We run cleaning for stations, hospitals and offices under public framework contracts. Staff is short at night, so we invite designs for an autonomous vacuum sweeper that works among people.

1. Supply 1,500 machines a year.
2. It cleans carpet and hard floors indoors, takes litter as well as dust, clears at least 650 mm in one pass, and reaches up to walls.
3. Suction is 24 kPa. Exhaust air is filtered to class H13.
4. It holds 10 litres and 5 kg of dirt. Contract cleaners empty it and change its filters without tools.
5. It runs on 24 V with a peak draw of 1,000 W, and works for 3 hours at full suction.
6. It recharges within 2.5 hours on our existing docks. These have two spring pins 90 mm apart, 275 mm above the floor, pressing with 20 N each and giving 45 A. Allow a parking error of 10 mm to each side.
7. It travels at 1 m/s, cleans on slopes of 4 degrees, and climbs 10 m ramps of 8 degrees. It crosses door sills 10 mm high.
8. It passes doors with 800 mm clear width, turns round in aisles of 1,250 mm, and parks in a bay 900 mm long and 1,050 mm high.
9. It weighs no more than 80 kg empty, because two attendants must be able to move it.
10. It meets IEC 63327. It stops on touching a person, stops before stairs at full speed, can be stopped by hand, and stays put on an 8 degree ramp without power.
11. Noise stays below 70 dB(A) at 1 m, so that it can work beside waiting rooms.

**Design reasoning**

**Three hours of suction against 80 kg**

The running time sizes the battery, and the battery drives the mass, so I start there. The blower needs 0.2 N m × 2,094 rad/s = 419 W at the shaft, about 525 W at 80% efficiency. I allow 100 W for the main brush, 50 W for wheels and side brushes, and 107 W for computer, sensors, lights and brake coils. That makes 782 W, or 2,350 Wh in 3 hours.

Lead-acid at about 35 Wh/kg would weigh 67 kg and leave 13 kg for the machine. I take lithium iron phosphate: 25.6 V × 100 Ah = 2,560 Wh in 19.5 kg. Using 95% of it gives 2,432 / 782 = 3.1 h.

The pack, 175 x 260 x 240 mm, stands between the drive wheels and leaves downward on its own 4 mm floor plate. At a 5 g bump the plate carries 957 N between screws 312 mm apart. The moment is 43.5 N m on 179 × 4² / 6 = 477 mm³, so 91 MPa in S235.

**Sweeping wider than the body**

One full-width roller looks simplest. But its bearing and belt need about 55 mm beside the bristles, and that strip would stay dirty along every wall. I use a 400 mm roller and two 240 mm side brushes at ±243 mm. They clear 726 mm, reach about 45 mm past the bumper, and overlap the roller by 77 mm at each end.

The roller is 80 mm across. A 200 W motor at 2,500 rpm drives it through a toothed belt at 2 to 1, which gives 1,250 rpm and 1.5 N m. It throws litter up a rubber ramp, and a sloping steel strip turns it into a tray behind.

The roller must lift for travel. A deck hinged only at the front bulkhead fails: the roller sits 55 mm behind that hinge and the deck's rear wall 179 mm, so lowering the roller 42 mm would drop the rear by 137 mm. Four parallel arms of 120 mm keep the deck level and shift it by less than 2 mm. Of the 42 mm stroke, 34 bring new bristles to the floor, 2 press them, and 6 follow their wear. The lift pin runs in slots with 10 mm of float, so ramps on the deck's end plates can carry it over a sill.

The side brushes share one beam on two guide pins. It hangs on a short rope, so it too can ride up over what it meets.

**Air that stays clean at the blower**

A blower ahead of the bag would take grit through its wheels, so mine comes last: hose, bag, H13 filter, blower, silencer. A 130 mm wheel at 20,000 rpm has a tip speed of 136 m/s, and 1.2 × 136² is 22 kPa. At a pressure coefficient of 0.55 one stage gives 12 kPa, so I need two.

At 24 kPa the bag box's lid carries about 1.6 kN. The box is glass-filled PA6, and the ABS lid has a grid of ribs 19 mm high. A grille in the box's floor keeps fingers from the impeller while the filter is out.

**Wheels, ramps and stairs**

Four wheels would need suspension to stay on an uneven floor. Two hub motors and a front caster always stand on it, and they turn the machine about its axle. For 96 kg with dirt and 3% drag, on wheels of 82.5 mm radius:

- Cleaning on 4 degrees takes 94 N, or 3.9 N m a wheel; the motors are rated at 5.
- Climbing 8 degrees takes 159 N, or 6.6 N m; the peak is 12.
- Holding on 8 degrees takes 5.4 N m; each hub has an 8 N m spring brake that shuts without power.

I estimate the centre of mass at 77 mm ahead of the axle and 252 mm high. Each drive wheel then carries 367 N, 37 mm outside its clamp. That is 13.6 N m on the flatted 16 mm axle, about 36 MPa at rest and 180 MPa at a 5 g bump; its fatigue strength has to be worked out.

At peak torque the wheels brake with 291 N, so from 1 m/s the machine stops in ½ × 96 / 291 = 165 mm. Two sensors behind the bumper see the floor 200 mm ahead of the trailing caster. That leaves 35 mm, or 35 ms, for detection.

**A frame for 1,500 a year**

At this volume press tools for some forty frame parts would stand idle most of the year. I cut steel sheet on the laser and bend it. Tabs in slots locate the welded plates, and the arms' pivot threads are tapped after welding, in line. A 4 mm main plate carries the bulkhead, the battery's cradle and two rails that take the caster. A bolted tower of 2 and 3 mm sheet above it holds the suction unit and the electronics.

The covers have curved skins with bosses, lugs and tongues inside, so they are injection moulded. The large upper shell is PP, which flows a long way; most others are ABS. Holes across the pull are drilled afterwards, which saves slides. The handle is bent steel tube on two investment-cast aluminium roots, whose pads follow the shell's curve. Shafts and bearing blocks are turned. Motors, actuators, battery, sensors and filter are bought.

**Current, cables and hands**

1,000 W is 39 A, so the battery feeds a 60 A fuse and then the main switch. A contactor feeds the motors, and a separate rail keeps the computer alive. The stop button cuts every drive by two paths that bypass the controller. Diodes keep the dock contacts dead off the dock. The roller motor's lead has a loop for the deck's travel, and the suction hose stretches with it.

The deck is built on the bench and lifted into the welded chassis from below. Tower, suction unit, electronics and covers follow. The battery goes in from below on a lift table, and its plug is reached through the left side of the tower.

For emptying, the top pod swings up and the left door swings open. Thumb screws hold the bag box's lid, the filter and the roller's bearing plate. The side brushes need a hex key.

**What holds and what does not**

- Volume: met; no process here limits 1,500 a year.
- Path: met on hard floors, 726 mm, and past the body's side. On carpet, what the side brushes clear beyond the roller's 400 mm is to be tested, as is roller torque on deep carpet.
- Suction: the blower is rated at 24 kPa; to be tested at the floor. H13: met by the cartridge, its seal to be tested.
- Dirt: met. The bag has room for about 11 litres and the tray for 1.7 under its lip. The drive sums include 5 kg.
- No tools for emptying and filters: met.
- Running time: to be tested with a new pack, missed with a worn one. The sums give 3.1 h with a new pack, the blower at 525 W and the roller drawing 100 W on average. Once the pack has lost 4% of its capacity, it is missed. With the roller at full load, where it draws 250 W, and the blower at its full 560 W throughout, it falls to 2,432 / 967 = 2.5 h. Three hours from a pack worn to 80% take 2,350 / 0.95 / 0.8 = 3,090 Wh, about 4 kg more and up to 2.55 h on the dock, over the 2.5 h allowed. The cradle is full, so it also takes denser cells or a new cradle. Does the buyer want that, or shorter shifts as the pack ages?
- 24 V: met. Peak draw: not shown yet. With everything at full load on the slope, 1 m/s would take 560 + 250 + 118 + 40 + 107 = 1,075 W, which is 75 W too much. The controller then slows the machine to 0.2 m/s. The wheels need 94 N × 0.2 m/s = 19 W and still lose up to 24 W, so the sum is 560 + 250 + 43 + 40 + 107 = 1,000 W, with nothing spare for the lifts. The controller must therefore cap the roller's power too.
- Charging: 95 Ah / 45 A = 2.1 h of the 2.5 h; the slower end of the charge is to be tested. The contacts have flats 26 mm wide, so 10 mm of error is covered. They lie 38 mm ahead of the rear bumper's end; if the dock's pins don't reach that far, they must move back.
- Speed: met, 116 rpm on 165 mm wheels is 1.0 m/s. The 4 degree slope: met at 3% drag; on deep carpet to be tested. The 10 m ramp: within peak torque, heating to be tested.
- Sills of 10 mm: missed from a standstill, where each wheel would need 14.5 N m. At 1 m/s the machine has 48 J and lifting the rear takes about 7 J, so it should roll over; to be tested. Once stopped against a sill, it backs off and takes a run at 0.5 m/s, no faster, because the turned caster shortens its sight of stairs. That leaves 12 J for the lift and stops in 41 mm; to be tested too.
- Size: met at 780 x 727 x 913 mm, for a door of 800 mm and a bay of 900 x 1,050 mm. It turns within a circle of 1,112 mm, in aisles of 1,250 mm.
- Mass: missed. I estimate 91 kg, and the battery that gives the three hours is the reason. Frame and tower must go from steel to aluminium; whether that saves 11 kg in thicker sheet has to be worked out, and it costs more to weld. Without power the brakes stay shut, so the hubs also need a hand release before attendants can push it.
- Stairs: missed at full speed until tests show that 35 ms is enough, because it is short. Stopping in 165 mm also takes a grip of 0.55, as braking unloads the drive wheels; for dusty floors the sight distance must allow for less. After reversing, the caster points forward and 50 mm of the sight distance is lost. From 1 m/s the machine would then stop 15 mm too late, even without any delay. So after every stop the controller holds it to 0.5 m/s for the first 500 mm, 20 times the caster's trail; at that speed it stops in 41 mm of the 150 mm left. No cliff sensor looks behind, so it must reverse only over floor it has just crossed. Both sensors must look farther ahead, enough for their measured response and those 50 mm, though a flatter beam reads dark floors less surely. How far, and how the beams then pass under the bumper's edge, has to be worked out. The model that follows has none of the changes to its parts that this list asks for, and must not be released without them.
- Touch: missed at full speed. The front's air-filled rubber edge is 14 mm deep, but the machine stops in 165 mm. It must slow to well below 0.3 m/s near people or get a deeper edge, to be worked out. Both doors have such edges; stopping force to be tested. Missed at the rear and higher up, where nothing senses touch and ultrasonic heads and cameras must stop the machine first. The rear bumper needs such an edge too, which must stay clear of the existing docks, so the buyer must give us their outline. The upper covers need touch strips, their places to be worked out. Stop by hand and parking brake: met.
- IEC 63327 and noise: to be tested.

design.py (build123d, millimetres) builds the pieces and their assembly, and ends with product, the parts list, where each made piece names the folder of its shop programs. Its other words: bodies: what moves as one, the first standing still; joins: how the copies of a body hold; joints: a tree, each at 0 in the pose drawn; loops: pins that close a linkage; couples: gears, screws, belts and cables; rolls: how it runs on the floor; springs: their two ends; cables: drawn only; order: each copy with the way it comes from, and how far; show: about six seconds of the product at work; along: threaded on before the wire is fixed; yearly: how many are made in a year; spec: the ratings, loads, sizes and flows of such a product; drives: what moves each axis; tools: tool points with their payload. Part 1 of 5:

FILE: design.py
"""Autonomous vacuum sweeper. It drives toward -x; its left flank is -y; the origin lies on the floor under the drive axle."""
import math
from functools import cache

from build123d import *
from build123d.topology import SkipClean


# ---------------------------------------------------------------- sizes of the covers
WALL, SHELL_WALL, TAIL_WALL, SEAM, DRAFT = 3, 3.8, 3.8, 1, 1.5
SHUT_OFF = 7  # degrees of draft where a mould's halves shut on each other
COVE, RIB_COVE = WALL / 2, WALL / 4  # the radii of a moulding's inside corners: between walls, and at the roots of ribs
LEFT, RIGHT = -1, 1
SIDES = (LEFT, RIGHT)
# The hull's plan at each height: z, nose x, tail x, half width, x of the widest place, fullness in front and behind.
HULL = [(40, -432, 247, 288, -250, 0.08, 0.76), (240, -421, 237, 282, -212, 0.08, 0.70), (450, -393, 217, 270, -166, 0.09, 0.61),
        (650, -361, 196, 249, -125, 0.12, 0.51), (850, -328, 160, 225, -90, 0.17, 0.42)]
# Lines of the side view, as (x, z).
RIM_LINE = [(-355, 674), (-100, 766), (155, 827)]
CREASE = ((-322, 200), (-314, 300), (-297, 405), (-264, 470), (-222, 514), (-170, 541), (-88, 570), (0, 599), (90, 629), (260, 686))
CREASE_Z, CREASE_SLOPE = 599, 0.335
SHELL_EDGE = ((-291, 215), (-282, 300), (-271, 367), (-257, 411), (-232, 449), (-195, 481), (-115, 520), (-30, 550), (80, 582), (160, 602), (260, 616))
LIGHT_EDGE = ((-271, 215), (-262, 310), (-251, 371), (-236, 409), (-210, 443), (-175, 464), (-117, 487), (-30, 517), (84, 550), (160, 569))
LIGHT_END = ((138, 560), (151, 572), (158, 600), (160, 620))
PANEL_SEAM = ((74, 620), (84, 550), (99, 403), (110, 270), (111, 222), (101, 197), (76, 189))
DOOR_TOP, DOOR_FOOT, DOOR_SEAM = ((-296, 200), (-120, 191), (76, 189)), ((-296, 73), (-120, 55), (42, 46)), [(38, 30), (57, 195)]
SKIRT_SEAM = ((102, 10), (105, 60), (110, 105), (124, 137), (155, 151), (185, 153.2), (220, 153.5), (260, 153.5), (300, 153.5))
SHOULDER_DEPTH, SHOULDER_RUN, SHOULDER_FADE = 14, 45, (-330, -130)
SKIRT_TAIL, SKIRT_HALF, SKIRT_FULL, SKIRT_LEAN, SKIRT_FOOT = 268, 306, 0.9, 0.03, 42
SKIRT_LEAD, SKIRT_RUN = 8, 55
CHIN_Z, FLANK_FRONT = 236, -296
LENS_END, TAIL_ENDS = 81.9, (200.1, 262.4)  # flats for the gates
LEDGE, LEDGE_WALL, LEDGE_FOOT, LEDGE_END = 7, 2, 250, 76  # under each light
# Front panel: its outline as (half width, z), and its scoop.
PANEL_FOOT, PANEL_TOP, PANEL_CORNER = (150, CHIN_Z), (92, 662), 22
SCOOP_SIDES = [(480, 88), (646, 69)]
SCOOP_TOP, SCOOP_FOOT, SCOOP_DEPTH, SCOOP_BLEND, SCOOP_BROW = 650, 440, 22, 18, 20
BROW_SLOT, BROW_SLOT_Z = (62, 7), 641
PANEL_LUGS, PANEL_TONGUES_Y = [(-402, -48), (-402, 48)], (-38, 38)
# Rim and light ring, as (inset, rise) from the shell's top edge.
RIM_SECTION = [(0, 0), (0.1, 2), (2.5, 18), (5.5, 21), (13, 21), (15.3, 19), (24.1, 1.2), (24.2, 0), (20.6, 0), (12.3, 17.8), (5.6, 17.8), (3.3, 0)]
RING_SECTION = [(25, 0), (25.3, 5), (53.7, 5), (54, 0), (44.4, 0), (44.3, 1.2), (28.5, 1.2), (28.4, 0)]
RIM_CORE, RING_CORE = [(1.6, 0.1), (4.3, 19), (13.6, 19), (22.7, 0.1)], [(26.7, 0.1), (26.9, 2), (45.1, 2), (45.3, 0.1)]  # where their moulds part
RIM_SCREW_TURNS, RIM_SCREW_INSET = (-135, -90, -40, 40, 90, 135), 9
LENS_TURNS, LENS_INSET, LENS_SEAT = (45, 75, 105, 150), 49, 2.8  # the ring lenses' screws, under the pod
DECK_OPENING, DECK_OPENING_X = (314, 276, 45), -88  # under the pod
SHELL_CUPS = [(-170, 720), (-5, 775)]  # x and seat of the cups that stand on the tower
CUP_Y, CUP_D = 153, 18
# Top pod, in its own sloping plane.
POD = Plane((-100, 0, 826), x_dir=(math.cos(math.radians(7)), 0, math.sin(math.radians(7))), z_dir=(-math.sin(math.radians(7)), 0, math.cos(math.radians(7))))
POD_PLAN, POD_CHAMFER, POD_DRAFT, POD_LIFT = (-218, 203, 177, 0, 0.4, 0.55), (15, 16), 6, 5.05
SCREEN_X, SCREEN_WINDOW, SCREEN_SINK, SCREEN_BOX = -8, (146, 238), 6, (164, 256, 20)
SCREEN_SCREWS = [(SCREEN_X + x, y) for x in (-55, 55) for y in (-137, 137)]
POCKET_X, POCKET, POCKET_DEPTH = -143, (92, 46), 9
STOP_X, STOP_WELL, STOP_DEPTH, STOP_HOLE, STOP_RING = 132, 42, 12, 22.3, (52, 0.5)
NOTCH_FOOT, NOTCH_TOP, NOTCH_BACK = (82, 660), (70, 780), -180
HINGE_AXIS, HINGE_Y, HINGE_SEAT, HINGE_SCREWS, POD_OPEN = (111.5, 0, 829), 24, 824, (120.5, 12), 111
POD_LEAF_X, POD_LEAF_Z = (168, 182), -22
HOOD_X, HOOD_FOOT, HOOD_TOP, HOOD_WINDOW = (-319, -285), (76, 690), (70, 738), (68, 22)
CAMERA_X, CAMERA_SEAT, CAMERA = -302, 702, (25, 90, 25)
EYE, EYE_EARS, REAR_EYE = (18, 80, 16), 52, (194, 0, 545)  # the small cameras
# The floor camera looks down the scoop through the brow's slot, and sees the floor from 0.2 to 1.5 m ahead of the bumper.
FLOOR_EYE, FLOOR_EYE_TILT, FLOOR_EYE_SCREWS, EYE_BOSSES = (-347.5, 0, 643), 50, 22.5, (-328.5, 30, 630)
# Front bumper: half of its plan, under the chamfer.
BUMPER_PLAN = [(-461, 0), (-457, 55), (-446, 102), (-432, 143), (-422, 178), (-425, 208), (-427, 238), (-415, 275), (-390, 296), (-362, 301), (-338, 294.5), (-319, 282), (-299, 275), (-270, 266), (-235, 222), (-215, 120), (-210, 0)]
BUMPER_TOP, BUMPER_CHAMFER, BUMPER_DRAFT, BUMPER_BACK = 199, (21, 19), 0.8, -297.2
BUMPER_EDGE = (55, 82, 55, 175)  # the lower edge rises from the first height to the second between these half widths
BUMPER_SCREWS, STRIP_END_X, CORNER_SCREW, CORNER_WALL = [(-387, -169), (-387, 169)], -366, (-354, 88), 3.8
EDGE_BORE, EDGE_MIDDLE, EDGE_PLUG = 8.5, (7, 8), (10, 1, 7)
LIDAR_X, LIDAR_WELL, ROPE = -378, 64, (-345, 43.5)
STRIP_SECTION = [(0, 0.5), (6, 0), (12, 0.5), (14.5, 4), (13.4, 7.5), (14.5, 11), (12, 15.5), (6, 16.5), (0, 16), (-0.3, 12), (-0.3, 4)]
# Doors and rear cover.
DOOR_PIN, DOOR_PIN_D, DOOR_LUGS_Z, DOOR_OPEN = (-260, 259), 12, (100, 180), 115
LATCH_WELL, LATCH_Y = (-13, 72, 100, 141), 261
FLAP_X, FLAP_Z, FLAP_WELL, FLAP_Y = -104, 164, (62, 38), 275
HATCH, HATCH_Z = (256, 378, 14), 401
VENT_X, VENT_Z, VENT_SIZE, VENT_PITCH, VENT_SLOT = 166, 437, (40, 56), 6.5, 3
HATCH_CUP, HATCH_CUP_WALL = 9.5, 2.5  # round each of its screws
HATCH_SCREWS, KEY_SWITCH, MAIN_SWITCH = [(y, z) for y in (-108, 108) for z in (290, 565)], (92, 470), (40, 360)
CONTACTS_Y, CONTACT_Z, CONTACT = (-45, 45), 275, (32, 26)
TAIL_BOSSES = [(x, s * y) for x, y in ((195, 237), (246, 55)) for s in SIDES]
TAIL_LUGS = [(x, s * y) for x, y in ((228, 203), (243, 115)) for s in SIDES]
BACK_LUGS, BACK_LUG_Z = [(152, -70), (152, 70)], 604.5
FLANK_LUGS = [(-205, 260), (20, 254)]
AIR_HOLE, DOOR_AIR, BUMPER_AIR = 4.5, (-246, 75), (-384, 90)  # behind the safety edges, for their air tubes
AIR_PORT, DOOR_PORT_Y, BUMPER_PORT_Y = 3.8, 293, 307  # each edge's back grips its 4 mm tube, which ends so far out, in the bore
SONAR_HOLE, SWITCH_HOLE, SWITCH_NOTCH, SWITCH_NOTCH_R, ROOT_HOLE = 19, 19.2, 3, 9.8, 20
# Handle: its plane, and its legs, between which it is a half circle.
HANDLE_ROOT, HANDLE_SLOPE, HANDLE_HALF, HANDLE_D, HANDLE_WALL = (74, 700), 43.5, 207, 25, 1.5
HANDLE_START, HANDLE_LEG = 42, 82
ROOT_OVAL, ROOT_CENTRE, ROOT_SLOPE, ROOT_D, ROOT_LEGS, ROOT_LEG_D = (66, 25), (67, 700), 51, 31, (-14, 22), 18
GRIP_D, CUFF_D, CUFF_ARC, THUMB_ARC, SPIGOT_SCREWS = 27.5, 30, 23, 13, (55, 70)
SPIGOT_STUD, SPIGOT_PLAY, SPIGOT_D, SPIGOT_LENGTH = (16, 18), 0.06, HANDLE_D - 2 * HANDLE_WALL - 0.3, 38

LATCH_SCREWS, KEEPER_SCREWS, LATCH_PIVOT, LATCH_OPEN = (2, 26), (65.5, (-5, 5)), (43, 11), 32
TOGGLE_Y, TOGGLE_Z, TOGGLE_SCREWS = 197, 218, (-5, 5)
CLEAR, CLINCH_HOLE = {3: 3.4, 4: 4.5, 5: 5.5, 6: 6.6, 8: 9}, {3: 4.2, 4: 5.4, 5: 6.4}
TAP_DEPTH = {"clamp": 21, "arbor": 12, "bearing block": 10, "shaft": 12, "door pin": 14, "root": 19}
PITCHES = {3: 0.5, 4: 0.7, 5: 0.8, 6: 1, 8: 1.25}
WIDE_CLEAR = 5.2  # for M4 screws that lie far apart in a moulding
PILOT, FINE_PILOT = 2.7, 2.3  # for tapping screws 3.5 and 2.9

# ---------------------------------------------------------------- sizes of the chassis and the tower
SHEET, PLATE, HEAVY, LUG = 2, 3, 4, 8
DECK_Z = 239
DECK_TOP = DECK_Z + HEAVY
BULKHEAD_X, BULKHEAD_HOLES = -288, [(-135, 170), (135, 170)]
RAIL_Y, RAIL_NOSE, RAIL_FOOT, RAIL_ARCH = 70, -451, 80, 166
RAIL_HOLES = [(-400, 92), (-265, 150), (-110, 200)]  # for the fixture's screws
# Welded plates find their places by tabs in slots: a tab's length, its play, how far it stays under the far face, and the middles of the tabs.
TAB, TAB_PLAY, TAB_SHORT = 24, 0.2, 0.3
BULKHEAD_TABS, SIDE_TABS, END_TABS, RAIL_TABS, CASTER_TABS, TAIL_TABS = (-112, 112), (-48, 72), (-102, 102), (-258, -108), (-32, 32), (-82, 82)
POST_FOOT, SHORT_TAB = (20, 47), 14
# The steel frame behind the bumper's wall: its inner edge, its struts, their screws and its ears.
FRAME_BACK, FRAME_GAP, FRAME_STRUT, FRAME_SCREW, FRAME_BAY, FRAME_EAR = -430, 0.6, (180, 205), (-300, 192), 60, (16, 82)
# Each cliff sensor looks under the bumper's edge at the floor in its wheel's track, 200 ahead of the caster; from 1 m/s the motors stop the robot in 165.
CLIFF_AT, CLIFF, CLIFF_DIP, CLIFF_YAW, CLIFF_SCREWS = (-405, 157), (22, 20, 21), 30, 22, [(-6, 0), (6, 0)]
BRACKET_SCREWS = (12, 211)
BATTERY, BATTERY_X, MINUS_POST = (175, 260, 240), 12.5, (142, -100)
CRADLE_X, CRADLE_Y, CRADLE_Z = (-77, 102), 140, 49
CRADLE_FEET, CRADLE_GAP, CRADLE_SCREWS = 166, 33, [(-55, 156), (55, 156)]
BATTERY_TOP = CRADLE_Z + BATTERY[2]
BATTERY_PLUG, BATTERY_PLUG_AT, BATTERY_PLUG_IN, BATTERY_PLUG_GRIP = (50, 16, 36), (-35, -119, BATTERY_TOP + 21), 20, 0.05  # on edge, beside the silencer
STRAP_Y, STRAP_FEET, STRAP_WIDTH, STRAP_PAD, STRAP_GAP = 55, (-93, 118), 25, 3, 2
TAIL_Z, TAIL_PLAN = 152, [(53, 252), (192, 252), (216, 241), (238, 203), (251, 125), (254, 60)]
TOWER_X, TOWER_Y, TOWER_FEET = (-235, 104), 177, [(-212, 160), (-100, 160), (80, 160)]
TOWER_WINDOWS = [(-195, -85, 275, 400), (-55, 70, 275, 400), (-195, -60, 485, 650)]
SHELF_Z, SHELF_FRONT, SHELF_SCREWS, SHELF_SCREW_Z, SHELF_TIES = 450, -228, (-175, 80), 432, (-80, 80)
STAY_X, STAY_Y, STAY_Z, STAY_SCREWS = -20, 241, 456, (-15, 15)
STUD_Z, STUD_SEAT, STUD_NECK, STUD_HOLE = 470, 245, 6, 10
BACK_X, BACK_HALF, BACK_TOP, BACK_FEET = 168, 122, 593.5, [(184, -100), (184, 100)]
RACK_X, RACK_Z, RACK_SCREWS = -239, (252, 670), (-217, (280, 405, 645))
CHIN_Y, CHIN_SCREWS = {LEFT: 152, RIGHT: 74}, {LEFT: [(-355, -168), (-305, -228)], RIGHT: [(-384, 100), (-305, 228)]}
SPEAKER, SPEAKER_HOLE, SPEAKER_PITCH = (-340, 130), 62, 56
PRESSURE_SWITCHES = [(-325, y) for y in (-125, -90, -55)]
CONTACTOR, FUSE, LOGIC_FUSE, CHARGE_GUARD, EARS, LIDAR_EARS = (140, 170), (140, -170), (62, 222), (55, -222), 33, 38
FAN, FAN_PITCH = (45, 525), 50
DROP_SENSOR, DROP_EARS, DROP_EAR_T = (-45, 0), 38, 4.6
CABLE_HOLES, CABLE_HOLE = [(x, s * y) for x, y in ((-264, 150), (-60, 205)) for s in SIDES] + [(-232, 229)], 26
CONTACT_BLOCK, BLOCK_PILOT, CONTACT_FEET, CONTACT_X, CONTACT_T = (50, 156, 25), 14, 25, 230, 1.5
CONTACT_TERMINAL, LUG_T = 43, 1.2
# ---------------------------------------------------------------- sizes of the running gear
WHEEL_D, WHEEL_WIDTH, WHEEL_Y, AXLE_D, AXLE_FLATS = 165, 60, 217, 16, 14
AXLE_Z, AXLE_SLOT = WHEEL_D / 2, AXLE_D + 0.1
CLAMP, CLAMP_BOLTS, CAP_BOLTS, CAP, CAP_GAP = (84, 40, 50), [(x, z) for x in (-32, 32) for z in (5, 33)], [(-17, 23), (17, 23)], (58, 28, 8), 0.3
CASTER_X, CASTER_TRAIL, CASTER_D, CASTER_WIDTH, CASTER_TOP, CASTER_HOLES = -375, 25, 78, 48, 105, (73, 45)
CASTER_FLANGE = 4
BRUSH_X, BRUSH_Y, BRUSH_R, TUFTS = -362, 243, 120, 14
BRUSH_LIFT, BRUSH_SINK = 22, 14  # up and down from where new tufts touch the floor; 6 down they are pressed to work, and the rest follows their wear
HUB_D, HUB_Z, TUFT_ROOT, TUFT_WIDTHS, TUFT_T = (52, 62), (60, 78), (21, 71), (5, 19), 2.6
BEAM_Z, BEAM_WIDTH, BEAM_HALF, GUIDE_Y, GUIDE_D, GUIDE_LENGTH = CASTER_TOP + LUG + BRUSH_SINK, 66, 262, 76, 10, 70
BUSH, BUSH_FLANGE, BUSH_HOLES = (19, 29), (40, 25, 6), 29  # linear bush LMH10
BEAM_TOP = BEAM_Z + HEAVY
GEARBOX_HOLES = [(x, y) for x in (-14, 14) for y in (10, -30)]
ARBOR_D, ARBOR_Z, ARBOR_BORE, ARBOR_SCREWS, ARBOR_SET_Z, MOTOR_SHAFT = 22, (63, BEAM_Z - 3), 17, [(0, -6), (0, 6)], BEAM_Z - 12, 8
ACTUATOR_SHUT, ACTUATOR_EYE, ACTUATOR_Y, BRUSH_EYE_Z = 180, 9.7, 42, 268
BRUSH_PIN_Z = BRUSH_EYE_Z + ACTUATOR_SHUT + BRUSH_LIFT
# ---------------------------------------------------------------- sizes of the roller deck, drawn raised
ROLLER_X, ROLLER_Z, ROLLER_D, ROLLER_LENGTH, ROLLER_LIFT = -213, 74, 80, 400, 42
ROLLER_TOUCH = ROLLER_Z - ROLLER_D / 2  # new bristles work 2 lower; by the roller's current the controller lowers the deck 6 more as they wear
HOUSING, HOUSING_HALF = [(-258, 58), (-258, 104), (-202, 155), (-89, 155), (-89, 47)], 203  # the sheet's middle line
HOUSING_TOP, CHEEK_Y = HOUSING[2][1] + SHEET / 2, HOUSING_HALF + PLATE
RUNNER = [(HOUSING[0][0] - 4, 58), (-230, 45)]  # the cheeks' ramp, which lifts the deck over a threshold; at work their lower edge is 9 over the floor, and never under 3
ROOF_TABS, SILL_TABS = (-180, -122), (-140, 140)
SILL_X, SILL_Z = -164.5, RUNNER[1][1] + 1
TRAY_FLOOR = SILL_Z + PLATE
SKIRT_SCREWS_Y, SKIRTS = (-180, -60, 60, 180), [(HOUSING[0][0] - SHEET / 2, 67), (SILL_X, 63)]
RAMP = [(0, 7), (0, -10), (-10, -19.5), (-24, -27), (-25, -26), (-12, -17), (-4, -7.2), (-2, -7.2), (-2, 7)]  # the rear strip's section, about its screws
DEFLECTOR_AT, DEFLECTOR_WIDTH, DEFLECTOR_SLOPE = (-174, 136), 32, 45
TRAY_X, TRAY_TOP, TRAY_LIP, TRAY_MAGNET, TRAY_PLAY = (-161, -90.5), 152, 120, (-125, 141), 1.2
ARM_LENGTH, ARM_T, ARM_Y, ARM_PIVOT_X, ARM_PIVOTS_Z = 120, 8, 85, -268, (158, 201)
PIVOT_D, PIVOT_LENGTH, ARM_BUSH = 8, 10, (10, 9.5, 15, 1)  # shoulder screws ISO 7379 in flanged bushes
ARM_SWING = math.degrees(math.asin(ROLLER_LIFT / 2 / ARM_LENGTH))
ARM_END_X = ARM_PIVOT_X + ARM_LENGTH * math.cos(math.radians(ARM_SWING))
ARM_ENDS_Z = [z + ROLLER_LIFT / 2 for z in ARM_PIVOTS_Z]
LIFT_X, LIFT_EYE_Z, LIFT_FLOAT, LIFT_FORK, LIFT_PIN_LENGTH, LIFT_WASHER = -185, 194, 10, 10.4, 20, (6.4, 12, 1.6)
LIFT_PIN_Z, LIFT_TAB = LIFT_EYE_Z + ACTUATOR_SHUT, LIFT_X + 7
MOTOR_X, MOTOR_Z, MOTOR_HOLES, MOTOR_PILOT = -116, 191, 27, 22
BELT_PITCH, BELT_WIDTH, BELT_Y, MOTOR_TEETH, ROLLER_TEETH = 5, 15, 229, 14, 28  # HTD 5M, 410 long
BELT_SPAN = math.hypot(MOTOR_X - ROLLER_X, MOTOR_Z - ROLLER_Z)
BEARING, BEARING_BLOCK, BEARING_PILOT, BEARING_PCD, DOG = (12, 28, 8), (50, 23), 33, 42, 17  # bearing 6001
BEARING_SEAT = BEARING[1] - 0.02  # N7
PULLEY_LENGTH, PULLEY_FLANGE, DOG_LENGTH, SHAFT_FLAT, FLAT_LENGTH = BELT_WIDTH + 6, 1.3, 19, 1, 16
IDLER_SCREWS, GUARD_SCREWS, GUARD_HEIGHT, GUARD_R, GUARD_WALL = [(-226, 122), (-194, 134)], [(68, -36), (68, 36)], 49, 29, 2.5
# ---------------------------------------------------------------- sizes of the air path
HOSE_X, HOSE_BORE, HOSE_Z, HOSE_CUFF, SPIGOT_TOP, SPIGOT_WALL = -160, 40, (192, 444), 28, 190, 1.5
CUFF_SOCKET, CLIPS_Z = 18, (176, 432)
ELBOW_Z, ELBOW_R, ELBOW_D, ELBOW_SPOUT, BAG_Z = (520, 673), 28, 46, 24, (510, 713)
GASKET_T, PAD = 5, (228, 112, 10)
GRILLE_HOLE, GRILLE_PITCH = 9, 11  # it keeps fingers from the impeller while the filter is out
BOX_X, BOX, BOX_TOP, BOX_CORNER, BOX_DRAFT, BOX_WALL, STANDPIPE_Z = -88, (264, 248), 712, 30, 0.8, 3.5, (420, 545)
BOX_COVE = BOX_WALL / 2
BOX_SCREWS = [(x, s * y) for x, y in ((-190, 80), (-80, 40), (14, 48)) for s in SIDES]
LID_SCREWS, LID_GAP, LID_RIBS, INSERT = [(-237, 0), (61, 0)], 3.5, (2.2, 19, 45), (5, 6)
FILTER_X, FILTER, FILTER_Z = -48, (160, 200, 44), 459.5
FILTER_GASKET, FILTER_SQUEEZE = 4.5, 1.5
FILTER_SCREWS, FILTER_SPACER = [(FILTER_X, s * 110) for s in SIDES], 40
SPACER_Z = FILTER_Z + FILTER[2] - FILTER_SPACER
BLOWER_X, BLOWER_Z, BLOWER_D, BLOWER_EYE, MOUNT = -28, (307.5, 441.5), (143, 92), 44, (92, 54, 12)
IMPELLER_D, IMPELLER_T, BLADE, STAGES_Z, RETURN_WALL_Z = 130, 1, (54, 6), (425.5, 406), 415  # two stages give 24 kPa at 20,000 rpm
SILENCER_X, SILENCER, SILENCER_Z, EXHAUST_X, EXHAUST_D = 20, (272, 196), 296, 128, 46
BLOWER_CABLE, BLOWER_CABLE_HOLE, BLOWER_LEADS = (-98, 0), 20, [(2.5, 8), (-5, 3)]
SILENCER_RIBS = (2.2, 26, 52)
SILENCER_SCREWS = [(x, s * 107) for x in (-85, -10, 125) for s in SIDES]
# ---------------------------------------------------------------- the electronics on the rack: (y, z) of the middle, size across, high and deep
UNITS = {"Wheel driver": ((-85, 322), (150, 97, 31)), "Terminal block": ((113, 300), (90, 40, 30)), "Roller driver": ((113, 400), (96, 62, 28)),
         "Computer": ((-30, 580), (170, 120, 52)), "Router": ((118, 560), (74, 84, 25))}
SOCKET_PITCH = 24
PLUGS = {"24V IN": (-67, -30), "FAN": (-60, -46), "LIGHTS": (-49, -46), "COIL": (-38, -46), "BRAKE_L": (-27, -46), "BRAKE_R": (-16, -46),
         "BRUSH_L": (2, -46), "BRUSH_R": (20, -46), "BEAM": (39, -46), "DECK": (59, -46), "MOTOR IN": (72, -10), "CAN": (69, 14),
         "EDGES": (-60, 46), "STOP": (-44, 46), "DROP": (-29, 46), "CLIFF_L": (-15, 46), "CLIFF_R": (-1, 46), "SONARS": (15, 46), "BLOWER": (32, 46), "ROLLER": (49, 46)}
BOARD_AT, BOARD, BOARD_CORNER, BOARD_HOLES, BOARD_RISE = (-70, 440), (160, 110, 1.6), 3, (150, 100), 8

# ---------------------------------------------------------------- sculpted bodies


def through(rows, x):
    """The sizes at x on the smooth curve through the rows."""
    weights = [math.prod((x - b[0]) / (a[0] - b[0]) for b in rows if b is not a) for a in rows]
    return [sum(w * r[i] for w, r in zip(weights, rows)) for i in range(1, len(rows[0]))]


def ease(t):
    t = min(max(t, 0), 1)
    return t * t * (3 - 2 * t)


def oval(turn, nose, tail, half, waist, front, rear):
    """A point of a plan outline, at an angle from the nose. Fullness 0 is an ellipse, 1 has nearly square corners."""
    c, s = -math.cos(math.radians(turn)), math.sin(math.radians(turn))
    length, full = (waist - nose, front) if c < 0 else (tail - waist, rear)
    u, v = abs(c) / length, abs(s) / half
    r = (1 - full) / math.hypot(u, v) + full * (u ** 6 + v ** 6) ** (-1 / 6)
    return waist + r * c, r * s


def above(line, x, z):
    """How far a point of the side view lies above a line of points (negative: below)."""
    best = math.inf
    for (ax, az), (bx, bz) in zip(line, line[1:]):
        t = min(max(((x - ax) * (bx - ax) + (z - az) * (bz - az)) / ((bx - ax) ** 2 + (bz - az) ** 2), 0), 1)
        far = math.hypot(x - ax - t * (bx - ax), z - az - t * (bz - az))
        if far < abs(best):
            best = math.copysign(far, (bx - ax) * (z - az) - (bz - az) * (x - ax))
    return best


@cache
def traced(points, shift=0.0, count=40):
    """Even points along the spline through a side view's points, shifted square to it (positive: up and forward)."""
    line = Edge.make_spline([Vector(*p) for p in points])
    spots = [(line @ (k / count), line % (k / count)) for k in range(count + 1)]
    return tuple((p.X - shift * t.Y, p.Y + shift * t.X) for p, t in spots)


def ring(points, turns=None):
    steps = [*turns, turns[0] + 360] if turns else list(range(len(points) + 1))
    return Wire([Edge.make_spline([Vector(p) for p in points], periodic=True, parameters=[float(s) for s in steps])])


def drawn_in(points, inset, rise=0):
    """A closed outline (clockwise from above) moved inward and upward."""
    points = [Vector(p) for p in points]
    ways = [points[(i + 1) % len(points)] - points[i - 1] for i in range(len(points))]
    return [p + Vector(w.Y, -w.X, 0).normalized() * inset + Vector(0, 0, rise) for p, w in zip(points, ways)]


def lofted(grid, inset, turns=None):
    """A smooth solid through the rings of a grid, moved inward square to its skin."""
    rings = []
    for k, row in enumerate(grid):
        flat = (row[2 * len(row) // 3] - row[0]).cross(row[len(row) // 3] - row[0])
        rises = [flat] * len(row) if k in (0, len(grid) - 1) else [b - a for a, b in zip(grid[k - 1], grid[k + 1])]
        rings.append([p + (row[(i + 1) % len(row)] - row[i - 1]).cross(rises[i]).normalized() * inset for i, p in enumerate(row)])
    return Solid.make_loft([ring(r, turns) for r in rings])


def banded(outline, profile, radius=0):
    """A solid whose wall has a profile of (inset, rise) all round an outline; a radius rounds the profile's corners and its top edge."""
    if not radius:
        return Solid.make_loft([ring(drawn_in(outline, inset, rise)) for inset, rise in profile], ruled=True)
    section = Face(Wire.make_polygon([*profile, (profile[-1][0] + 2 * radius, profile[-1][1]), (profile[-1][0] + 2 * radius, profile[0][1])]))
    section = section.fillet_2d(radius, [section.vertices().sort_by_distance(corner)[0] for corner in profile[1:]])
    runs = [sorted((e @ (k / n) for k in range(n + 1)), key=lambda p: p.Y) for e in section.edges() for n in [1 if e.geom_type == GeomType.LINE else 4]]
    runs = sorted((run for run in runs if run[0].X < run[-1].X - 1e-6 and run[0].Y < run[-1].Y - 1e-6), key=lambda run: run[0].Y)
    rings = [[ring(drawn_in(outline, p.X, p.Y)) for p in run] for run in runs]
    return Solid(Shell([Face(rings[0][0]), *(Shell.make_loft(band).face() for band in rings), Face(rings[-1][-1])]))


def hull_at(z, turn):
    return Vector(*oval(turn, *through(HULL, z)), z)


def sunk(p, depth):
    """A point of the hull moved toward the middle."""
    return p - Vector(p.X - through(HULL, p.Z)[3], p.Y, 0).normalized() * depth


def rim_z(x):
    return through(RIM_LINE, x)[0]


def shell_at(z, turn):
    """The hull, drawn in above the shoulder's crease."""
    p = hull_at(z, turn)
    up = above(traced(CREASE), p.X, z) / SHOULDER_RUN
    up = min((up + math.hypot(up, 0.07)) / 2, 1)
    return sunk(p, SHOULDER_DEPTH * (1 - (1 - up) ** 2) * ease((p.X - SHOULDER_FADE[0]) / (SHOULDER_FADE[1] - SHOULDER_FADE[0])))


def on_line(surface, turn, height):
    """The point of a surface at which z = height(x)."""
    p = surface(500, turn)
    for _ in range(4):
        p = surface(height(p.X), turn)
    return Vector(p.X, p.Y, height(p.X))


def skirt_at(z, turn):
    """The hull, swelling out round the rear bumper."""
    p = hull_at(z, turn)
    swell = Vector(*oval(turn, *through(HULL, z)[:1], SKIRT_TAIL - z * SKIRT_LEAN, SKIRT_HALF - z * SKIRT_LEAN, *through(HULL, z)[3:5], SKIRT_FULL), z)
    seam = above(traced(SKIRT_SEAM), p.X + SKIRT_LEAD, z)
    return p + (swell - p) * (1 - ease(seam / SKIRT_RUN))


def scoop_at(z, turn):
    """The hull, with the scoop of the front panel."""
    p = hull_at(z, turn)
    half = through(SCOOP_SIDES, z)[0]
    depth = SCOOP_DEPTH * ease((z - SCOOP_FOOT) / (SCOOP_TOP - SCOOP_FOOT) * 0.8)
    inside = ease((half - abs(p.Y)) / SCOOP_BLEND) * ease((SCOOP_TOP - z) / SCOOP_BROW) * (p.X < HULL[0][4])
    return p + Vector(depth * inside, 0, 0)


def both_sides(turns):
    """Angles round the hull from the tail, for a list of angles from nose to tail."""
    return [-t for t in turns[:0:-1]] + list(turns[:-1])


@cache
def grid_of(name):
    if name == "shell":
        turns = both_sides([*range(0, 40, 5), *range(40, 100, 3), *range(100, 181, 5)])
        heights = [lambda x, d=d: CREASE_Z + CREASE_SLOPE * x + d for d in range(-288, 253, 12)]
        return [[on_line(shell_at, t, h) for t in turns] for h in heights], turns
    surface, turns, levels = {
        "flank": (hull_at, range(0, 181, 6), range(20, 661, 80)),
        "tail": (skirt_at, [*range(0, 120, 10), 118, 124, *range(128, 150, 2), *range(150, 181, 3)], [*range(20, 120, 20), *range(120, 230, 10), 235, 255, 290, 340, 400, 480, 560, 640]),
        "nose": (scoop_at, [0, 4, 7, 9, *[10.5 + 1.2 * k for k in range(11)], 24, 27, 32, 39, 48, 60, 80, 105, 130, 155, 180], range(202, 691, 8)),
    }[name]
    turns = both_sides(list(turns))
    return [[surface(z, t) for t in turns] for z in levels], turns


@cache
def hull(name, inset=0.0):
    """The body's outer solid (shell, flank, tail or nose), or one that lies inset under its skin."""
    grid, turns = grid_of(name)
    return lofted(grid, inset, turns)


def seat(surface, z, side=0, x=None, y=None):
    """The plane that touches a surface at a height and an x (on that side) or a y (side: -1 nose, 1 tail); its z points outward."""
    low, high = (0, 180) if y is None else (0, 80) if side < 0 else (180, 110)
    for _ in range(30):
        turn = (low + high) / 2
        p = surface(z, turn)
        low, high = (turn, high) if (p.X < x if y is None else p.Y < abs(y)) else (low, turn)
    turn = math.copysign(turn, side if y is None else y)
    p, along = surface(z, turn), surface(z, turn + 0.5) - surface(z, turn - 0.5)
    return Plane(p, x_dir=along, z_dir=(surface(z + 2, turn) - surface(z - 2, turn)).cross(along))


def prism(plane, start, end, *runs, radius=0):
    """An outline pushed from start to end along the plane's normal. A list is a run of corners, a tuple of points a spline."""
    edges, last = [], None
    for run in runs:
        points = [Vector(*p) for p in run]
        edges += [Edge.make_line(last, points[0])] if last is not None and (last - points[0]).length > 1e-6 else []
        edges += [Edge.make_spline(points)] if isinstance(run, tuple) else [Edge.make_line(a, b) for a, b in zip(points, points[1:])]
        last = points[-1]
    first = Vector(*runs[0][0])
    face = Face(Wire(edges + ([Edge.make_line(last, first)] if (last - first).length > 1e-6 else [])))
    face = face.fillet_2d(radius, face.vertices()) if radius else face
    return Solid.extrude(plane.offset(start) * face, plane.z_dir * (end - start))


def across(side, *runs, radius=0):
    """A side view's outline pushed through one flank (side 0: through both)."""
    return prism(Plane.XZ, *{-1: (60, 340), 1: (-340, -60), 0: (-340, 340)}[side], *runs, radius=radius)


def common(a, b):
    return Compound(a.intersect(b).solids())


def shifted(line, by):
    """A side view's line moved square to itself (positive: up and forward)."""
    return traced(line, by, 3 * len(line))


def over(side, line, by=0.0):
    """All that lies above and ahead of a rising line of the side view."""
    line = shifted(line, by)
    return across(side, line, [(line[-1][0], 900), (-500, 900), (-500, line[0][1])])


@cache
def under_rim(rise=0.0):
    ends = [Vector(x, -340, rim_z(x) + rise) for x in (-420, 300)]
    middle = (ends[0] + ends[1]) / 2
    corners = [ends[1], Vector(300, -340, 0), Vector(-420, -340, 0), ends[0]]
    top = Edge.make_bezier(ends[0], Vector(middle.X, -340, 2 * (rim_z(middle.X) + rise) - middle.Z), ends[1])
    return Solid.extrude(Face(Wire([top, *(Edge.make_line(a, b) for a, b in zip(corners, corners[1:]))])), Vector(0, 680, 0))


@cache
def rim_outline():
    return [on_line(shell_at, t, rim_z) for t in range(-180, 180, 5)]


def round_rim(section):
    """A ring on the shell's top, with a section of (inset, rise)."""
    wires = [ring([(p.X, p.Y, rim_z(p.X) + rise) for p in drawn_in(rim_outline(), inset)]) for inset, rise in section]
    return Solid.make_loft(wires + wires[:1], ruled=True)


@cache
def bumper_outline():
    plan = [(x, -y) for x, y in BUMPER_PLAN[:0:-1]] + BUMPER_PLAN[:-1]
    line = Edge.make_spline([Vector(*p) for p in plan], periodic=True)
    return [line @ (k / 120) for k in range(120)]


def bumper_edge(y):
    low, high, start, end = BUMPER_EDGE
    return low + (high - low) * ease((abs(y) - start) / (end - start))


def bumper_body(inset=0.0, radius=0):
    run, drop = BUMPER_CHAMFER
    low = BUMPER_TOP - drop
    return banded(bumper_outline(), [(inset - (low - 30) * math.tan(math.radians(BUMPER_DRAFT)), 30 - inset), (inset, low - 0.45 * inset), (run + 0.4 * inset, BUMPER_TOP - inset)], radius)


def pod_body(inset=0.0, radius=0):
    run, drop = POD_CHAMFER
    outline = [oval(t, *POD_PLAN) for t in range(0, 360, 6)]
    return banded(outline, [(inset - 120 * math.tan(math.radians(POD_DRAFT)), -drop - 120 - inset), (inset, -drop - 0.35 * inset), (run + 0.45 * inset, -inset)], radius)


def floored(body, radius, *ways):
    """A body with round edges on the face that lies farthest along each way."""
    return body.fillet(radius, [edge for way in ways for edge in body.faces().sort_by(Axis((0, 0, 0), way))[-1].edges()])


def coved(room, *walls):
    """A moulding's room less the walls that stand in it, with round corners where they meet its own."""
    with SkipClean():
        rest, mouth = Compound(room.cut(*walls).solids()).solid(), min(corner.Z for corner in room.vertices())
    return rest.fillet(COVE, new_edges(room, *walls, combined=rest).filter_by(lambda edge: edge.center().Z > mouth + COVE))


def trapezium(foot, top, corner, grow, start, end):
    """An arch of the front view with leaning sides, from (half width, z) at its foot and top, pushed along x."""
    lean = (foot[0] - top[0]) / (top[1] - foot[1])
    half = [(foot[0] + grow + 70 * lean, foot[1] - 70), (top[0] + grow, top[1] + grow)]
    return prism(Plane.YZ, start, end, half + [(-y, z) for y, z in half[::-1]], radius=corner + grow)


def panel_arch(grow=0.0):
    return trapezium(PANEL_FOOT, PANEL_TOP, PANEL_CORNER, grow, -480, -300)


def block(x0, x1, y0, y1, z0, z1):
    (x0, x1), (y0, y1), (z0, z1) = sorted((x0, x1)), sorted((y0, y1)), sorted((z0, z1))
    return Solid.make_box(x1 - x0, y1 - y0, z1 - z0, Plane((x0, y0, z0)))


def rod(at, way, d, length, draft=0.0):
    """A round bar from a point; with draft it grows wider along its way."""
    plane, wide = Plane(Vector(at), z_dir=way), d / 2 + length * math.tan(math.radians(draft))
    return Solid.make_cone(d / 2, wide, length, plane) if draft else Solid.make_cylinder(d / 2, length, plane)


def pilot(at, way, d, depth):
    """A moulded hole for a tapping screw, with draft."""
    return rod(at, way, d + 0.15, depth, -0.55)


def tapered(plane, length, width, corner, height, draft=DRAFT):
    """A block with round corners that stands on a plane and narrows toward its top."""
    faces = []
    for rise in (0, height):
        less = abs(rise) * math.tan(math.radians(draft))
        sharp = Face.make_rect(length - 2 * less, width - 2 * less)
        faces.append(plane.offset(rise) * (sharp.fillet_2d(corner - less, sharp.vertices()) if corner else sharp).outer_wire())
    return Solid.make_loft(faces, ruled=True)


def lug(at, way, length, width, thickness):
    """A moulded tongue that runs from a screw's seat along its way to the wall; it stands on the seat, or hangs under it if the thickness is negative."""
    plane, grow = Plane(Vector(at), x_dir=way, z_dir=UP), math.copysign(length * math.tan(math.radians(0.7)), thickness)
    ends = [(-8, width / 2, thickness - grow * 8 / length), (length, width / 2 + 2, thickness + grow)]
    return Solid.make_loft([plane * Wire.make_polygon([(x, -w, 0), (x, w, 0), (x, w, t), (x, -w, t)]) for x, w, t in ends], ruled=True)


def tongue_plan(y):
    """A tongue narrows from its root to its tip."""
    x, z = tongue_corner()
    half = [(x + u, 10 - (u + 12) * math.tan(math.radians(SHUT_OFF))) for u in (-40, 2)]
    return prism(Plane.XY, z - 2, z + 40, [(u, y + w) for u, w in half] + [(u, y - w) for u, w in half[::-1]])


def inside(name, solids):
    """Bosses and tongues, ending in the wall of a cover."""
    return [common(solid, hull(name, 1.1)) for solid in solids]


def bores(points, way, d, depth):
    return [rod(p, way, d, depth) for p in points]


def level(points, z):
    return [Vector(x, y, z) for x, y in points]


def pattern(x, y, across_x, across_y):
    return [(x + i * across_x / 2, y + k * across_y / 2) for i in (-1, 1) for k in (-1, 1)]


def circle_of(count, d, start=90):
    return [(d / 2 * math.cos(math.radians(start + 360 * k / count)), d / 2 * math.sin(math.radians(start + 360 * k / count))) for k in range(count)]


def folded(plane, line, t, start, end):
    """Bent sheet: its middle line in a plane, bends of one thickness' radius inside, pushed from start to end."""
    line = [Vector(*p) for p in line]
    ways = [(b - a).normalized() for a, b in zip(line, line[1:])]
    lefts = [Vector(-w.Y, w.X) for w in ways]
    mitres = [lefts[0], *((a + b) / (1 + a.dot(b)) for a, b in zip(lefts, lefts[1:])), lefts[-1]]
    faces = {s: [p + m * (s * t / 2) for p, m in zip(line, mitres)] for s in (1, -1)}
    section = Face(Wire.make_polygon(faces[1] + faces[-1][::-1]))
    for k, (a, b) in enumerate(zip(ways, ways[1:]), 1):
        for s in (1, -1):
            section = section.fillet_2d(t if s * a.cross(b).Z > 0 else 2 * t, [section.vertices().sort_by_distance(faces[s][k])[0]])
    return Solid.extrude(plane.offset(start) * section, plane.z_dir * (end - start))


def turned(profile):
    """A body of revolution about z from (diameter, z) corners."""
    return Solid.revolve(Face(Wire.make_polygon([(d / 2, 0, z) for d, z in profile])), 360, Axis.Z)


def belt_line(small, large, apart):
    """The face inside a belt's line round a large circle at the origin and a small one on +x."""
    c = (large - small) / apart
    s = math.sqrt(1 - c * c)
    a, b, e, f = [Vector(x + r * c, k * r * s) for k in (1, -1) for x, r in ((0, large), (apart, small))]
    return Face(Wire([Edge.make_line(a, b), Edge.make_three_point_arc(b, (apart + small, 0), f), Edge.make_line(f, e), Edge.make_three_point_arc(e, (-large, 0), a)]))

def hull_plan(surface, z, inset, step=7.5):
    """The hull's plan at a height as a row of arcs, for plates that fit inside it."""
    points = [Vector(p.X, p.Y) for p in drawn_in([surface(z, k * step / 2 - 180) for k in range(round(720 / step))], inset)]
    return Face(Wire([Edge.make_three_point_arc(*(points[(k + i) % len(points)] for i in range(3))) for k in range(0, len(points), 2)]))


def holes(points, d):
    with Locations([tuple(p)[:2] for p in points]):
        Circle(d / 2, mode=Mode.SUBTRACT)


def window(x0, x1, y0, y1, corner=6):
    with Locations(((x0 + x1) / 2, (y0 + y1) / 2)):
        RectangleRounded(x1 - x0, y1 - y0, corner, mode=Mode.SUBTRACT)


def tabs(middles, edge, thick, length=TAB, upright=False):
    """Tabs on a level or upright edge of a sketch, for slots in a plate that is so thick."""
    reach = 2 * (thick - TAB_SHORT)
    with Locations([(edge, m) if upright else (m, edge) for m in middles]):
        Rectangle(*((reach, length) if upright else (length, reach)))


def slots(places, length, width, rotation=0):
    with Locations(places):
        Rectangle(length + TAB_PLAY, width + TAB_PLAY, rotation, mode=Mode.SUBTRACT)


def rounded(corners, radius):
    """A face from its corners, all rounded."""
    face = Face(Wire.make_polygon([Vector(*p) for p in corners]))
    face = face if face.normal_at().Z > 0 else Face(Wire.make_polygon([Vector(*p) for p in corners[::-1]]))
    return face.fillet_2d(radius, face.vertices())


def paired(points):
    """Places of the right side, on both sides."""
    return [(x, s * y) for s in SIDES for x, y in points]


def facing(at, way, along=None):
    return Location(Plane(Vector(at), x_dir=along, z_dir=way))


UP, DOWN, AHEAD, ASTERN, ACROSS = Vector(0, 0, 1), Vector(0, 0, -1), Vector(-1, 0, 0), Vector(1, 0, 0), Vector(0, 1, 0)
SIDE_VIEW = Plane.XZ  # sketches in it are (x, z), and its normal is -y


def outward(side):
    return Vector(0, side, 0)


# ---------------------------------------------------------------- covers


@cache
def sonar_seats(cover):
    """Where the ultrasonic heads sit, in pairs."""
    if cover == "front":
        return [seat(scoop_at, 411, -1, y=y) for y in (-76, -50, 50, 76)]
    if cover == "rear":
        return [seat(skirt_at, 266, 1, y=y) for y in (-197, -173, 173, 197)]
    return [seat(hull_at, 278, cover, x=x) for x in (-239, -213)]


def sonar_holes(cover):
    return [rod(p.origin + p.z_dir * 2, -p.z_dir, SONAR_HOLE, 10) for p in sonar_seats(cover)]


def switch_seats():
    return [seat(skirt_at, z, 1, y=y) for y, z in (KEY_SWITCH, MAIN_SWITCH)]


def switch_notches():
    """They keep the switches from turning with their handles."""
    return [Plane(p.origin + p.x_dir * SWITCH_NOTCH_R, z_dir=p.z_dir) for p in switch_seats()]


@cache
def deck_screws(holding):
    """The seats of the screws that come up through the shell's deck."""
    inner = drawn_in(rim_outline(), RIM_SCREW_INSET)
    places = {"rim": [(round(inner[(t + 180) // 5].X, 1), round(inner[(t + 180) // 5].Y, 1)) for t in RIM_SCREW_TURNS],
              "hood": [(CAMERA_X, s * 66) for s in SIDES], "camera": [(CAMERA_X, s * 22.5) for s in SIDES]}[holding]
    return [Vector(x, y, CAMERA_SEAT - 12 if holding == "camera" else round(rim_z(x) - WALL - 2.2, 1)) for x, y in places]


def lens_seats(*sides):
    inner = drawn_in(rim_outline(), LENS_INSET)
    return [Vector(round(p.X, 1), s * round(p.Y, 1), round(rim_z(p.X), 1)) for s in sides for p in (inner[(t + 180) // 5] for t in LENS_TURNS)]


def hinge_seats():
    return [Vector(HINGE_SCREWS[0], s * HINGE_Y + k * HINGE_SCREWS[1], HINGE_SEAT) for s in SIDES for k in (-1, 1)]


def cup_seats():
    return [Vector(x, s * CUP_Y, z) for s in SIDES for x, z in SHELL_CUPS]


HANDLE = Plane((HANDLE_ROOT[0], 0, HANDLE_ROOT[1])).rotated((0, -HANDLE_SLOPE, 0))
DECK_HOLES = [((-268, 0), 22), ((86, 0), 22), ((-122, 180.5), 4.5)]  # for the cables of camera, pod and light ring


def root_legs(side):
    return [HANDLE.from_local_coords((u, side * TOWER_Y, 0)) for u in ROOT_LEGS]


def below_shell(by):
    line = shifted(SHELL_EDGE, by)
    return across(0, line, [(line[-1][0], 100), (line[0][0], 100)])


def make_shell(drilled=True):
    """The orange shell, with the deck under the pod."""
    seats = [p for holding in ("rim", "hood", "camera") for p in deck_screws(holding)]
    with BuildPart() as shell:
        add(common(hull("shell"), under_rim()))
        add(common(hull("shell", SHELL_WALL), under_rim(-SHELL_WALL)), mode=Mode.SUBTRACT)
        add([below_shell(SEAM / 2), block(-500, 0, -300, 300, 100, CHIN_Z), block(TAIL_ENDS[0], 300, -300, 300, 500, 700), panel_arch(SEAM / 2)], mode=Mode.SUBTRACT)
        add(tapered(Plane((DECK_OPENING_X, 0, 700)), *DECK_OPENING, 130, -1), mode=Mode.SUBTRACT)
        pads = [rod(p, UP, CUP_D, 40, 2) for p in cup_seats()] + [rod(p, UP, 8.4, 12, 1) for p in seats] + [rod(p + DOWN * 12, UP, 7, 12, 1) for p in hinge_seats() + lens_seats(*SIDES)]
        stands = [rod(p, DOWN, d, p.Z - rim_z(p.X) + 2.4, 1).cut(under_rim(-1.5)) for d, tops in ((8, [q + UP * 12 for q in deck_screws("camera")]), (10, hinge_seats())) for p in tops]
        add([common(pad, under_rim(-1)) for pad in pads] + stands)
        add([rod(p + UP * WALL, UP, CUP_D - 6, 40, 2) for p in cup_seats()] + bores(cup_seats(), UP, 5.5, WALL) + bores(seats, UP, 3.9, 14) + bores(hinge_seats(), DOWN, PILOT, 13), mode=Mode.SUBTRACT)
        add([rod((x, y, rim_z(x) - 12), UP, d, 24) for (x, y), d in DECK_HOLES] + [rod(p + UP * 2, DOWN, FINE_PILOT, 15) for p in lens_seats(*SIDES)], mode=Mode.SUBTRACT)
        if drilled:
            add([rod(p, outward(s), ROOT_HOLE, 70) for s in SIDES for p in root_legs(s)], mode=Mode.SUBTRACT)
    return shell.part


def tongue_corner():
    """Where the front panel's tongues turn up behind the shell, as (x, z)."""
    return seat(scoop_at, PANEL_TOP[1], -1, y=50).origin.X + SHELL_WALL + 2.7, PANEL_TOP[1] - SEAM / 2 - 1.25


def rear_eye_screws():
    return [Vector(REAR_EYE) + outward(s) * EYE_EARS for s in SIDES]


def eye_bosses():
    x, y, z = EYE_BOSSES
    return [Vector(x, s * y, z) for s in SIDES]


def make_front_panel(drilled=True):
    with BuildPart() as panel:
        add(common(hull("nose"), panel_arch(-SEAM / 2)))
        add([hull("nose", WALL), block(-500, 0, -300, 300, 100, CHIN_Z)], mode=Mode.SUBTRACT)
        # two tongues go behind the shell, two lugs under the main plate
        x, z = tongue_corner()
        hook = prism(SIDE_VIEW, -100, 100, [(x - 12, z - 1.4), (x + 1.2, z - 1.2), (x + 1.2, z + 7), (x - 1.2, z + 7.1), (x - 1.2, z + 1.2), (x - 12, z + 1)])
        tongues = [common(hook, tongue_plan(y)) for y in PANEL_TONGUES_Y]
        add(inside("nose", tongues + [lug(p, AHEAD, 25, 18, -2.6) for p in level(PANEL_LUGS, DECK_Z)] + [rod(p, AHEAD, 6, 30, 1) for p in eye_bosses()]))
        add(bores(eye_bosses(), AHEAD, FINE_PILOT, 14.5), mode=Mode.SUBTRACT)
        with BuildSketch(Plane.YZ.offset(-380)):
            with Locations((0, BROW_SLOT_Z)):
                SlotOverall(*BROW_SLOT)
        extrude(amount=60, mode=Mode.SUBTRACT)
        if drilled:
            add(sonar_holes("front") + bores(level(PANEL_LUGS, DECK_Z), DOWN, 4.5, 4), mode=Mode.SUBTRACT)
    return panel.part


FLOOR_VIEW = Plane(FLOOR_EYE, x_dir=ACROSS, z_dir=AHEAD.rotate(Axis.Y, -FLOOR_EYE_TILT))


def floor_eye_screws():
    return [FLOOR_VIEW.from_local_coords((s * FLOOR_EYE_SCREWS, 0, -EYE[0] - SHEET)) for s in SIDES]


def make_camera_bracket():
    """It holds the floor camera by its back, tilted."""
    back, down = FLOOR_VIEW.offset(-EYE[0] - SHEET / 2).origin, DOWN.rotate(Axis.Y, -FLOOR_EYE_TILT)
    x, y, z = EYE_BOSSES
    top, knee = back - down * 7, back + down * ((x + SHEET / 2 - back.X) / down.X)
    with BuildPart() as bracket:
        add(folded(SIDE_VIEW, side_view([top, knee]) + [(knee.X, z - 7)], SHEET, -y - 7, y + 7))
        add(bores(floor_eye_screws(), FLOOR_VIEW.z_dir, CLEAR[3], SHEET) + bores(eye_bosses(), ASTERN, CLEAR[3], SHEET), mode=Mode.SUBTRACT)
    return bracket.part


def side_panel_outline(side, by=-SEAM / 2):
    return across(side, shifted(PANEL_SEAM, by)[:-1], tuple((x, z + SEAM / 2) for x, z in DOOR_TOP[::-1]), [(FLANK_FRONT, 620)])


def light_room(side, by=0.0):
    """All that lies above the lights' lower edge."""
    return common(over(side, LIGHT_EDGE, by), block(-500, 300, -340, 340, CHIN_Z + min(by, 1), 900))


def ledge(name, side, reach):
    """The band behind a light, to which it is bonded."""
    band = common(common(over(side, LIGHT_EDGE, -3), reach).cut(over(side, LIGHT_EDGE, LEDGE)), hull(name, 1.1))
    return band.cut(hull(name, WALL + 0.1 + LEDGE_WALL))


def lens_bed(name, side, gap):
    return light_room(side, -gap).cut(hull(name, WALL + 0.1))


def flank_lugs(side):
    return [Vector(x, side * y, DECK_Z) for x, y in FLANK_LUGS]


@cache
def make_side_panel(side, drilled=True):
    if side == RIGHT:
        return mirror(make_side_panel(LEFT, drilled), SIDE_VIEW)
    stud = Vector(STAY_X, side * STUD_SEAT, STUD_Z)
    with BuildPart() as panel:
        add(common(hull("flank"), side_panel_outline(side)))
        add(hull("flank", WALL), mode=Mode.SUBTRACT)
        add(ledge("flank", side, block(-280, LEDGE_END, -340, 340, LEDGE_FOOT, 600)))
        add(lens_bed("flank", side, SEAM / 2), mode=Mode.SUBTRACT)
        # the return that the latch in the lidar's slot draws against the bulkhead
        catch = prism(Plane.XY, 205, 233, [(BULKHEAD_X, side * 236), (BULKHEAD_X - 2.6, side * 236), (BULKHEAD_X - 3, side * 280), (BULKHEAD_X, side * 280)])
        add(inside("flank", [lug(p, outward(side), 30, 16, -2.6) for p in flank_lugs(side)] + [rod(stud, outward(side), 7, 30, 0.6), catch]))
        add(pilot(stud, outward(side), PILOT, 13.5), mode=Mode.SUBTRACT)
        if drilled:
            add(sonar_holes(side) + bores(flank_lugs(side), DOWN, 4.5, 4), mode=Mode.SUBTRACT)
    return panel.part


@cache
def make_flank_light(side):
    if side == RIGHT:
        return mirror(make_flank_light(LEFT), SIDE_VIEW)
    with BuildPart() as light:
        add(common(hull("flank"), light_room(side, SEAM / 2)))
        add([hull("flank", WALL), over(side, SHELL_EDGE, -SEAM / 2)], mode=Mode.SUBTRACT)
        add(side_panel_outline(side), mode=Mode.INTERSECT)
    return light.part


def tail_light_outline(side, by, front):
    return across(side, [(front - 9, 620), (front + 2, 530)], [(120, 530)], shifted(LIGHT_END, by))


@cache
def make_tail_light(side):
    if side == RIGHT:
        return mirror(make_tail_light(LEFT), SIDE_VIEW)
    with BuildPart() as light:
        add(common(hull("tail"), tail_light_outline(side, SEAM / 2, 85.5)))
        add([hull("tail", WALL), over(side, SHELL_EDGE, -SEAM / 2), block(0, LENS_END, -340, 340, 400, 700)], mode=Mode.SUBTRACT)
        add(light_room(side, SEAM / 2), mode=Mode.INTERSECT)
    return light.part


def make_flank_leds(side):
    """A flexible LED strip on the back of the flank and tail lights."""
    line = [p for p in traced(LIGHT_EDGE, LEDGE + 6, 36) if p[1] > 250 and p[0] < 140]
    seats = [seat(hull_at, z, side, x=x) for x, z in line]
    sections = []
    for k, p in enumerate(seats):
        wide = (seats[min(k + 1, len(seats) - 1)].origin - seats[max(k - 1, 0)].origin).cross(p.z_dir).normalized()
        sections.append(Wire.make_polygon([p.origin + wide * u - p.z_dir * (WALL + v) for u, v in ((-3.5, 0.12), (3.5, 0.12), (3.5, 2), (-3.5, 2))]))
    with BuildPart() as leds:
        add(Solid.make_loft(sections))
    return leds.part


def well(side, x, z, length, height, floor, grow=0.0):
    plane = Plane((x, side * (floor - grow), z), x_dir=ASTERN, z_dir=outward(side))
    return floored(tapered(plane, length + 2 * grow - 2, height + 2 * grow - 2, 6 + grow, 35, -3), min(COVE + grow, WALL), outward(-side))


def latch_well(side, grow=0.0, floor=LATCH_Y):
    x0, x1, z0, z1 = LATCH_WELL
    return well(side, (x0 + x1) / 2, (z0 + z1) / 2, x1 - x0, z1 - z0, floor, grow)


def flap_well(grow=0.0):
    return well(RIGHT, FLAP_X, FLAP_Z, *FLAP_WELL, FLAP_Y, grow)


def door_outline(side):
    (x0, z0), (x1, z1) = DOOR_SEAM
    band = across(side, tuple((x, z - SEAM / 2) for x, z in DOOR_TOP), [(76, 45)], DOOR_FOOT[::-1])
    return band.cut(across(side, [(x0 - SEAM / 2, z0), (x1 - SEAM / 2, z1), (100, z1), (100, z0)]))


LATCH_Z = (LATCH_WELL[2] + LATCH_WELL[3]) / 2


def make_door(side, drilled=True):
    """A lower door; the right one has the well of the charging socket."""
    wells = lambda grow: [latch_well(side, grow)] + [flap_well(grow)] * (side == RIGHT)
    knuckles = [Vector(DOOR_PIN[0], side * DOOR_PIN[1], z) for z in DOOR_LUGS_Z]
    eyes = [tapered(Plane(p + UP * 1.9 - outward(side) * 11, x_dir=ASTERN, z_dir=outward(side)), 30, 3.4, 1, 43, -0.6) for p in knuckles]
    with BuildPart() as door:
        add(common(hull("flank"), door_outline(side)))
        add(coved(hull("flank", WALL), *wells(WALL), *eyes), mode=Mode.SUBTRACT)
        add(wells(0), mode=Mode.SUBTRACT)
        add(bores([(x, side * LATCH_Y, LATCH_Z) for x in LATCH_SCREWS], outward(-side), 3.4, WALL), mode=Mode.SUBTRACT)
        add(rod((DOOR_AIR[0], side * LATCH_Y, DOOR_AIR[1]), outward(side), AIR_HOLE, 40), mode=Mode.SUBTRACT)
        if side == RIGHT:
            add([rod((FLAP_X + x, FLAP_Y, FLAP_Z), -ACROSS, d, WALL) for x, d in ((4, 22), (-20, 5))], mode=Mode.SUBTRACT)
        if drilled:
            add(bores([p + DOWN for p in knuckles], UP, DOOR_PIN_D + 0.3, 6), mode=Mode.SUBTRACT)
    return door.part


def make_flap():
    """The rubber cap over the charging socket, with the barbed peg that tethers it."""
    with BuildPart() as flap:
        add(tapered(Plane.XY, FLAP_WELL[0] - 10, FLAP_WELL[1] - 7, 5, 7))
        add([Pos(-20, 0) * turned([(0, -WALL - 3), (4, -WALL - 3), (6, -WALL - 0.6), (5, -WALL), (5, 0), (0, 0)]), block(25, 28.5, -5, 5, 4.5, 7)])
        add(tapered(Plane((4, 0, 0)), 36, 25.8, 4, 4.5), mode=Mode.SUBTRACT)
    return flap.part


def skirt_window(by):
    line = shifted(SKIRT_SEAM, by)
    return across(0, line, [(line[-1][0], line[0][1])])


def hatch_outline(grow):
    return tapered(Plane((150, 0, HATCH_Z), x_dir=(0, 1, 0), z_dir=ASTERN), HATCH[0] + 2 * grow, HATCH[1] + 2 * grow, HATCH[2] + grow, 150, 0)


def vent_slots(side):
    """Two columns of slots that fill an oval vent."""
    rows = [(k - 3.5) * VENT_PITCH for k in range(8)]
    halves = [VENT_SIZE[0] / 2 * math.sqrt(1 - (2 * z / VENT_SIZE[1]) ** 2) for z in rows]
    return [tapered(Plane((VENT_X + k * (half + 1.2) / 2, side * 150, VENT_Z + z), x_dir=ASTERN, z_dir=outward(side)), half - 1.2, VENT_SLOT - 0.8, 0, 90, -0.55) for z, half in zip(rows, halves) for k in (-1, 1)]


def rear_cover_body():
    """The rear cover before it is hollowed, with all its openings."""
    (x0, _), (x1, _) = DOOR_SEAM
    with BuildPart() as body:
        add(common(hull("tail"), across(0, shifted(PANEL_SEAM, SEAM / 2), [(x1, 188.5), (x0 + 2, SKIRT_FOOT), (300, SKIRT_FOOT), (300, 620)])))
        add([over(0, SHELL_EDGE, -SEAM / 2), skirt_window(SEAM / 2), hatch_outline(SEAM / 2), block(TAIL_ENDS[1], 300, -340, 340, 0, 700)], mode=Mode.SUBTRACT)
        add([common(tail_light_outline(s, -SEAM / 2, 70), light_room(s, -SEAM / 2)) for s in SIDES], mode=Mode.SUBTRACT)
        add([latch_well(s, 0, LATCH_Y - 6) for s in SIDES] + vent_slots(LEFT) + vent_slots(RIGHT), mode=Mode.SUBTRACT)
    return body.part
